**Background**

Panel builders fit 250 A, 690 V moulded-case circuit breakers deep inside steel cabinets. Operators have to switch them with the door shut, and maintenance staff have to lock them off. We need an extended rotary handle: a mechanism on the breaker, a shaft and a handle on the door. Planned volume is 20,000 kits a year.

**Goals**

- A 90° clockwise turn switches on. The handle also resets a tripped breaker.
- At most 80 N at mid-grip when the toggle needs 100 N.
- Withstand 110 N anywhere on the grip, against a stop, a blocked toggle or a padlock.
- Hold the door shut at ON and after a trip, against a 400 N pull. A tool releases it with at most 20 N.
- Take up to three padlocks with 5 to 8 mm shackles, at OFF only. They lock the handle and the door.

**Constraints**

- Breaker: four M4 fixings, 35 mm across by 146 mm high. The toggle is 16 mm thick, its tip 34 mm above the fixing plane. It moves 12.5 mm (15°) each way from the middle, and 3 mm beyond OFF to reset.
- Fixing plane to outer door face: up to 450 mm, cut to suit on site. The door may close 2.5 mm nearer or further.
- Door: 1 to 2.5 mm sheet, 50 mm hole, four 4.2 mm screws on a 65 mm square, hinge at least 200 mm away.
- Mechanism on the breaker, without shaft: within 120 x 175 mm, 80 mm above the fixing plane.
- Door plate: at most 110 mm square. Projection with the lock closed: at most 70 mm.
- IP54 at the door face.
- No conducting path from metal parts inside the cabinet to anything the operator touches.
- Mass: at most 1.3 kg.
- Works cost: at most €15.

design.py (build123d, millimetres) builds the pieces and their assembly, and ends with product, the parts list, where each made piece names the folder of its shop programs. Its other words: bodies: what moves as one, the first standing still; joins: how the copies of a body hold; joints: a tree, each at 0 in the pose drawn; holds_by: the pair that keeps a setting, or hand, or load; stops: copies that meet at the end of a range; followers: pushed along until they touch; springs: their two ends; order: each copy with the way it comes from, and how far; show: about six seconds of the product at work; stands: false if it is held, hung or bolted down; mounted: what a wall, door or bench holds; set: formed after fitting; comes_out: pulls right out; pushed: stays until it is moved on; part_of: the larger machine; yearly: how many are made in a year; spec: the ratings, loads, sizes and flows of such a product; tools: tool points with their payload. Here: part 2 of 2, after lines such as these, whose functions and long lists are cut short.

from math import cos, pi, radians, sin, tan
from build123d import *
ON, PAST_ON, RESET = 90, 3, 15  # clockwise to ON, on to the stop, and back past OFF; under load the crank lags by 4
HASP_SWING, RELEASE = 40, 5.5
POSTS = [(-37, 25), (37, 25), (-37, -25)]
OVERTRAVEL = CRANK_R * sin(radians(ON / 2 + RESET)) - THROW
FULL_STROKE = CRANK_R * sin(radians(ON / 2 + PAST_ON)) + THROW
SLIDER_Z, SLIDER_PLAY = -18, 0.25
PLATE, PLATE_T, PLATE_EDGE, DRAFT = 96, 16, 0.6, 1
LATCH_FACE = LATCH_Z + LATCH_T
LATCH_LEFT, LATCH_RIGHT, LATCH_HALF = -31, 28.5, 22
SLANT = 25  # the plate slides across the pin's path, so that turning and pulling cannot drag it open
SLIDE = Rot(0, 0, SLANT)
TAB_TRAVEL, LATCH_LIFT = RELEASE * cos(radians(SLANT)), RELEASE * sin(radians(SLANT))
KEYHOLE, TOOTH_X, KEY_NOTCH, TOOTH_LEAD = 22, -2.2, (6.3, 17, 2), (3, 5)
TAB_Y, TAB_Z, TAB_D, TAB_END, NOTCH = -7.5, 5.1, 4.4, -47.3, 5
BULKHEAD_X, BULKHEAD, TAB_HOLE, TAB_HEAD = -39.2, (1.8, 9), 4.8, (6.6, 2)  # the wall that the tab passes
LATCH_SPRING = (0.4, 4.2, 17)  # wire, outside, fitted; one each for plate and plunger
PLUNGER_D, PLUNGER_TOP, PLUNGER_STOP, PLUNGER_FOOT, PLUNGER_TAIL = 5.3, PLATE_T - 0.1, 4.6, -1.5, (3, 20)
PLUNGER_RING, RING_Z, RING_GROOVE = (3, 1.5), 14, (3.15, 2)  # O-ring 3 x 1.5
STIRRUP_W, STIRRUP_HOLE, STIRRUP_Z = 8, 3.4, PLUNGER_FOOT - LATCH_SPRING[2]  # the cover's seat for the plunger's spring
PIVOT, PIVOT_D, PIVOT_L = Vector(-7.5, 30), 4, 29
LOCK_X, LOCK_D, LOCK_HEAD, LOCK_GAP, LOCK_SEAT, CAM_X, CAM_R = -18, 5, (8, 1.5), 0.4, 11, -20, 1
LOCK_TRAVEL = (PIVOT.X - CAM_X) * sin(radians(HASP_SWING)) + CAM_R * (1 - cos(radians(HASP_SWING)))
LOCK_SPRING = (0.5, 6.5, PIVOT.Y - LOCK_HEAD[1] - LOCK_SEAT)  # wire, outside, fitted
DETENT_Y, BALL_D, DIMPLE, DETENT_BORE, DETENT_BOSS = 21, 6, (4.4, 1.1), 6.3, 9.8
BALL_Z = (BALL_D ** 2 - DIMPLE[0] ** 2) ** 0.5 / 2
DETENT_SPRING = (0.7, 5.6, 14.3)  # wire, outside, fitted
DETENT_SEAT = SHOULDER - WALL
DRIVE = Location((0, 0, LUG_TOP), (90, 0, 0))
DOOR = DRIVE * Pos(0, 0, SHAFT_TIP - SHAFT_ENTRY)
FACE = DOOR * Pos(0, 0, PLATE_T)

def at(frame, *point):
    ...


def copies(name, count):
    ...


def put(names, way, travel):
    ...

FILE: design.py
FRONT, BACK, ABOVE = [0, -1, 0], [0, 1, 0], [0, 0, 1]
ALONG_LATCH = [cos(radians(SLANT)), 0, sin(radians(SLANT))]

product = {
    "name": "Extended rotary handle for a moulded-case circuit breaker",
    "yearly": 20000,
    "part_of": "moulded-case circuit breaker in a cabinet",
    "stands": False,
    "mounted": ["Bracket-1"],  # by the breaker's own screws; the escutcheon is held too, by a door that isn't drawn
    "pieces": {  # the stampings are S355MC strip, the shaft is bright-drawn C45+C, the foam closed-cell EPDM
        "Bracket": {"folder": "bracket", "material": "structural steel S355", "finish": "yellow zinc steel"},
        "Hub": {"folder": "hub", "material": "structural steel S355", "finish": "zinc steel", "set": True},
        "Bush": {"folder": "bush", "material": "brass C260", "finish": "brass", "set": True},
        "Crank": {"folder": "crank", "material": "structural steel S355", "finish": "zinc steel"},
        "Crank pin": {"folder": "crank_pin", "material": "cold-heading steel C10C", "finish": "zinc steel", "set": True},
        "Slider": {"folder": "slider", "material": "structural steel S355", "finish": "zinc steel"},
        "Guide post": {"folder": "guide_post", "material": "cold-heading steel C10C", "finish": "zinc steel", "set": True},
        "Shaft": {"folder": "shaft", "material": "steel C45", "finish": "zinc steel"},
        "Escutcheon": {"folder": "escutcheon", "material": "PA6-GF30 V0", "finish": "#222422 plastic"},
        "Lever": {"folder": "lever", "material": "PA6-GF30", "finish": "#222422 plastic"},
        "Hasp": {"folder": "hasp", "material": "PA6-GF30", "finish": "#cbbca2 plastic"},
        "Pivot pin": {"folder": "pivot_pin", "material": "stainless steel 304", "finish": "stainless steel"},
        "Lock pin": {"folder": "lock_pin", "material": "cold-heading steel C10C", "finish": "zinc steel"},
        "Lock spring": {"folder": "lock_spring", "material": "stainless steel 304", "finish": "stainless steel"},
        "Detent spring": {"folder": "detent_spring", "material": "stainless steel 304", "finish": "stainless steel"},
        "Coupling socket": {"folder": "socket", "material": "zinc", "finish": "zinc"},
        "Interlock plate": {"folder": "interlock_plate", "material": "zinc", "finish": "zinc"},
        "Plunger": {"folder": "plunger", "material": "acetal (POM)", "finish": "white plastic"},
        "Release tab": {"folder": "release_tab", "material": "PC-ABS V0", "finish": "#e0402a plastic"},
        "Interlock spring": {"folder": "interlock_spring", "material": "stainless steel 304", "finish": "stainless steel"},
        "Rear cover": {"folder": "rear_cover", "material": "structural steel S355", "finish": "zinc steel"},
        "Gasket": {"folder": "gasket", "material": "foam", "finish": "black rubber"},
        "Detent ball": {"bought": "BALL 6", "material": "stainless steel 420", "finish": "stainless steel"},
        "Post washer": {"bought": "large washer ISO 7093 M4, 12 x 1", "material": "steel", "finish": "zinc steel", "grams": 0.8},
        "Post screw, thread lock": {"bought": "countersunk cross-head screw ISO 7046 M4 x 10", "material": "steel", "finish": "zinc steel", "grams": 1.1,
                                    "threads": [{"male": True, "d": 4, "pitch": 0.7, "from": [0, 0, -2.2], "to": [0, 0, -10]}]},
        "Clamp screw, thread lock": {"bought": "ISO7045 M4x8"},
        "Cross pin": {"bought": "hardened dowel pin 3 m6 x 20, steel, ISO 8734", "material": "hardened steel, 60 HRC", "finish": "ground steel", "grams": 1.1},
        "Tab seal": {"bought": "self-adhesive EPDM foam washer 3.4 x 8 x 3", "material": "foam", "finish": "black rubber", "grams": 0.02},
        "O-ring": {"bought": "ORING 20x2", "material": "rubber NBR"},
        "Plunger O-ring": {"bought": "ORING 3x1.5", "material": "rubber NBR"},  # 50 Shore A, greased: it drags 1 N
        "Socket screw": {"bought": "TAPPING 3.5x13"},
        "Cover screw": {"bought": "countersunk tapping screw ISO 7050 ST2.9 x 13", "material": "steel", "finish": "zinc steel", "grams": 0.6,
                        "threads": [{"male": True, "d": 2.9, "pitch": -1.1, "from": [0, 0, -1.3], "to": [0, 0, -13]}]},
        "Door screw": {"bought": "TAPPING 4.2x16"},  # the heads bear on a door 1 to 2.5 thick
    },
    "bodies": {  # each spring stands between two bodies
        "frame": ["Bracket-1"],
        "shaft": ["Hub-1", "Crank-1", "Crank pin-1", "Shaft-1", "Clamp screw, thread lock-1", "Cross pin-1"],
        "door": ["Escutcheon-1", "O-ring-1", "Tab seal-1", "Rear cover-1", "Gasket-1",
                 *copies("Interlock spring", 2), *copies("Cover screw", 2), *copies("Door screw", 4)],
        "lever": ["Lever-1", "Coupling socket-1", "Socket screw-1", "Pivot pin-1", "Detent spring-1"],
        "slider": ["Slider-1"],
        "hasp": ["Hasp-1"],
        "lock pin": ["Lock pin-1", "Lock spring-1"],
        "ball": ["Detent ball-1"],
        "plunger": ["Plunger-1", "Plunger O-ring-1"],
        "tab": ["Release tab-1"],
        "interlock": ["Interlock plate-1"],
    },
    "joins": [
        ["Bush-1", "Bracket-1", "stake"], ["Hub-1", "Crank-1", "stake"], ["Crank pin-1", "Crank-1", "stake"],
        *[[f"Guide post-{n}", f"Post washer-{n}", "stake"] for n in (1, 2, 3)],
        ["Cross pin-1", "Shaft-1", "press"], ["Pivot pin-1", "Lever-1", "press"],
        ["Tab seal-1", "Escutcheon-1", "glue"], ["Gasket-1", "Rear cover-1", "glue"], ["Gasket-1", "Escutcheon-1", "glue"],  # self-adhesive
    ],
    "joints": [
        # The door swings on hinges 200 or more away, and opens only at OFF with the hasp shut, or at ON and TRIP with the tab pushed in
        {"name": "door", "type": "slide", "on": "frame", "moves": "door", "at": at(DOOR, 0, 0, 0), "axis": FRONT,
         "range": [0, 60], "comes_out": True},
        {"name": "switch", "type": "hinge", "on": "door", "moves": "lever", "at": at(FACE, 0, 0, 0), "axis": BACK,
         "range": [-RESET, ON + PAST_ON], "holds_by": ["Detent ball-1", "Escutcheon-1"]},  # with the door shut, the breaker's spring holds it
        {"name": "crank", "type": "hinge", "on": "frame", "moves": "shaft", "at": at(DRIVE, 0, 0, 0), "axis": BACK,
         "range": [-RESET, ON + PAST_ON]},
        {"name": "stroke", "type": "slide", "on": "frame", "moves": "slider", "at": at(DRIVE, *POSTS[0], SLIDER_Z), "axis": ABOVE,
         "range": [-OVERTRAVEL, FULL_STROKE]},
        {"name": "hasp", "type": "hinge", "on": "lever", "moves": "hasp", "at": at(FACE, PIVOT.X, 0, PIVOT.Y), "axis": [0, 0, -1],
         "range": [0, HASP_SWING]},  # at OFF only; thumb or padlock holds it open against the lock spring
        {"name": "lock", "type": "slide", "on": "lever", "moves": "lock pin", "at": at(FACE, LOCK_X, 0, LOCK_SEAT), "axis": BACK,
         "range": [0, LOCK_TRAVEL]},
        {"name": "detent", "type": "slide", "on": "lever", "moves": "ball", "at": at(FACE, 0, DETENT_Y, BALL_Z), "axis": FRONT,
         "range": [0, BALL_D / 2 - BALL_Z]},
        {"name": "plunge", "type": "slide", "on": "door", "moves": "plunger", "at": at(DOOR, LOCK_X, 0, RING_Z), "axis": BACK,
         "range": [0, LOCK_TRAVEL - LOCK_GAP - PLATE_T + PLUNGER_TOP]},
        {"name": "release", "type": "slide", "on": "door", "moves": "tab", "at": at(DOOR, BULKHEAD_X, TAB_Y, TAB_Z), "axis": [1, 0, 0],
         "range": [0, TAB_TRAVEL], "holds_by": ["Release tab-1", "Tab seal-1"]},  # a tool pushes it in, and the sprung plate pushes it back
        {"name": "latch", "type": "slide", "on": "door", "moves": "interlock", "at": at(DOOR, 0, 0, LATCH_FACE), "axis": ALONG_LATCH,
         "range": [0, RELEASE]},  # the cross pin also moves it, by the ramp, when the door shuts at ON
    ],
    "followers": [{"joint": "crank", "between": ["Shaft-1", "Coupling socket-1"], "pushed": True},
                  {"joint": "stroke", "between": ["Slider-1", "Crank pin-1"], "pushed": True},
                  {"joint": "lock", "between": ["Lock pin-1", "Hasp-1"], "toward": -1},
                  {"joint": "detent", "between": ["Detent ball-1", "Escutcheon-1"], "toward": -1},
                  {"joint": "plunge", "between": ["Plunger-1", "Lock pin-1"], "toward": -1},
                  {"joint": "latch", "between": ["Interlock plate-1", "Release tab-1", "Plunger-1"], "toward": -1}],
    "stops": [
        *[{"joint": "switch", "at": end, "between": ["Coupling socket-1", "Escutcheon-1"]} for end in (-RESET, ON + PAST_ON)],
        *[{"joint": "hasp", "at": end, "between": ["Hasp-1", "Lever-1"]} for end in (0, HASP_SWING)],
        *[{"joint": "latch", "at": end, "between": ["Interlock plate-1", "Escutcheon-1"]} for end in (0, RELEASE)],
        {"joint": "plunge", "at": 0, "between": ["Plunger-1", "Escutcheon-1"]},
    ],
    "springs": [
        {"copy": "Lock spring-1", "from": ["lever", at(FACE, LOCK_X, 0, LOCK_SEAT)],
         "to": ["lock pin", at(FACE, LOCK_X, 0, LOCK_SEAT + LOCK_SPRING[2])]},
        {"copy": "Interlock spring-1", "from": ["interlock", at(DOOR * SLIDE, LATCH_RIGHT, 0, LATCH_FACE)],
         "to": ["door", at(DOOR * SLIDE, LATCH_RIGHT + LATCH_SPRING[2], 0, LATCH_FACE)]},
        {"copy": "Interlock spring-2", "from": ["door", at(DOOR, LOCK_X, 0, STIRRUP_Z)], "to": ["plunger", at(DOOR, LOCK_X, 0, PLUNGER_FOOT)]},
        {"copy": "Detent spring-1", "from": ["ball", at(FACE, 0, DETENT_Y, DETENT_SEAT - DETENT_SPRING[2])],
         "to": ["lever", at(FACE, 0, DETENT_Y, DETENT_SEAT)]},
    ],
    "order": [  # the fitter cuts and clamps the shaft, and drives the door screws through the door
        {"put": ["Bracket-1"]},
        put(["Bush-1"], BACK, 60), put(["Hub-1"], FRONT, 30),
        {"group": "crank", "steps": [{"put": ["Crank-1"]}, put(["Crank pin-1"], BACK, 20)]},
        put(["@crank"], BACK, 60),
        put(copies("Guide post", 3), BACK, 60), put(copies("Post screw, thread lock", 3), FRONT, 30),
        put(["Slider-1"], BACK, 60), put(copies("Post washer", 3), BACK, 50),
        {"group": "shaft", "steps": [{"put": ["Shaft-1"]}, put(["Cross pin-1"], ABOVE, 20)]},
        put(["@shaft"], FRONT, 30), put(["Clamp screw, thread lock-1"], ABOVE, 20),
        {"group": "handle", "steps": [
            {"put": ["Lever-1"]},
            put(["Lock spring-1"], FRONT, 50), put(["Lock pin-1"], FRONT, 50), put(["Hasp-1"], FRONT, 30), put(["Pivot pin-1"], ABOVE, 45),
            put(["Detent spring-1"], BACK, 30), put(["Detent ball-1"], BACK, 20),
            put(["Escutcheon-1"], BACK, 20), put(["O-ring-1"], BACK, 25), put(["Coupling socket-1"], BACK, 35), put(["Socket screw-1"], BACK, 60),
            {"put": ["Tab seal-1"], "path": [[2, 0, 0], [0, 30, 0]]}, {"put": ["Release tab-1"], "path": [[11.5, 0, 0], [0, 30, 0]]},
            {"group": "plunger", "steps": [{"put": ["Plunger-1"]}, put(["Plunger O-ring-1"], FRONT, 10)]},
            put(["@plunger"], BACK, 35),
            {"group": "interlock", "steps": [{"put": ["Interlock plate-1"]}, put(["Interlock spring-1"], ALONG_LATCH, 20)]},
            {"put": ["@interlock"], "path": [[4.5 * n for n in ALONG_LATCH], [0, 35, 0]]},
            put(["Interlock spring-2"], BACK, 25), put(["Rear cover-1"], BACK, 30), put(copies("Cover screw", 2), BACK, 40),
            put(["Gasket-1"], BACK, 30), put(copies("Door screw", 4), BACK, 40)]},
        put(["@handle"], FRONT, 50),
    ],
    "show": [
        {"move": {"switch": ON}, "seconds": 1.2},
        {"move": {"release": TAB_TRAVEL}, "seconds": 0.3}, {"move": {"release": 0}, "seconds": 0.3},
        {"move": {"switch": -RESET}, "seconds": 1.2}, {"move": {"switch": 0}, "seconds": 0.3},
        {"move": {"hasp": HASP_SWING}, "seconds": 0.8}, {"move": {"hasp": 0}, "seconds": 0.5},
        {"move": {"door": 50}, "seconds": 0.7}, {"move": {"door": 0}, "seconds": 0.7},
    ],
    "spec": {
        "work": [{"drive": "switch", "by": "hand", "out": "stroke", "travel": 25, "newtons": 100}],
        "mates": [["Bracket-1", "holes 35"], ["Escutcheon-1", "holes 65"]],  # the bracket's are slots, 35 by 146
        "swap": {"pull": FRONT, "grip": "Lever-1", "release": "release", "live": False, "tools": True},  # the handle leaves with the door
        "volts": 690, "amps": 250, "hz": 50, "ka": 36, "watts_lost": 0,  # the breaker's ratings; the kit carries no current
        "ip": 54, "grams": 1180,  # only the door's face is sealed, the drive is open
        "loads": [{"joint": "switch", "newton_metres": 8},
                  *[{"on": "Interlock plate-1", "newtons": 450, "way": BACK, "at": at(DOOR, *spot, LATCH_FACE)}  # a tug at the door, ON or padlocked
                    for spot in ((KEYHOLE / 2 + 1, 0), (TOOTH_X - 1, KEYHOLE / 2 + 1))]],
    },
}
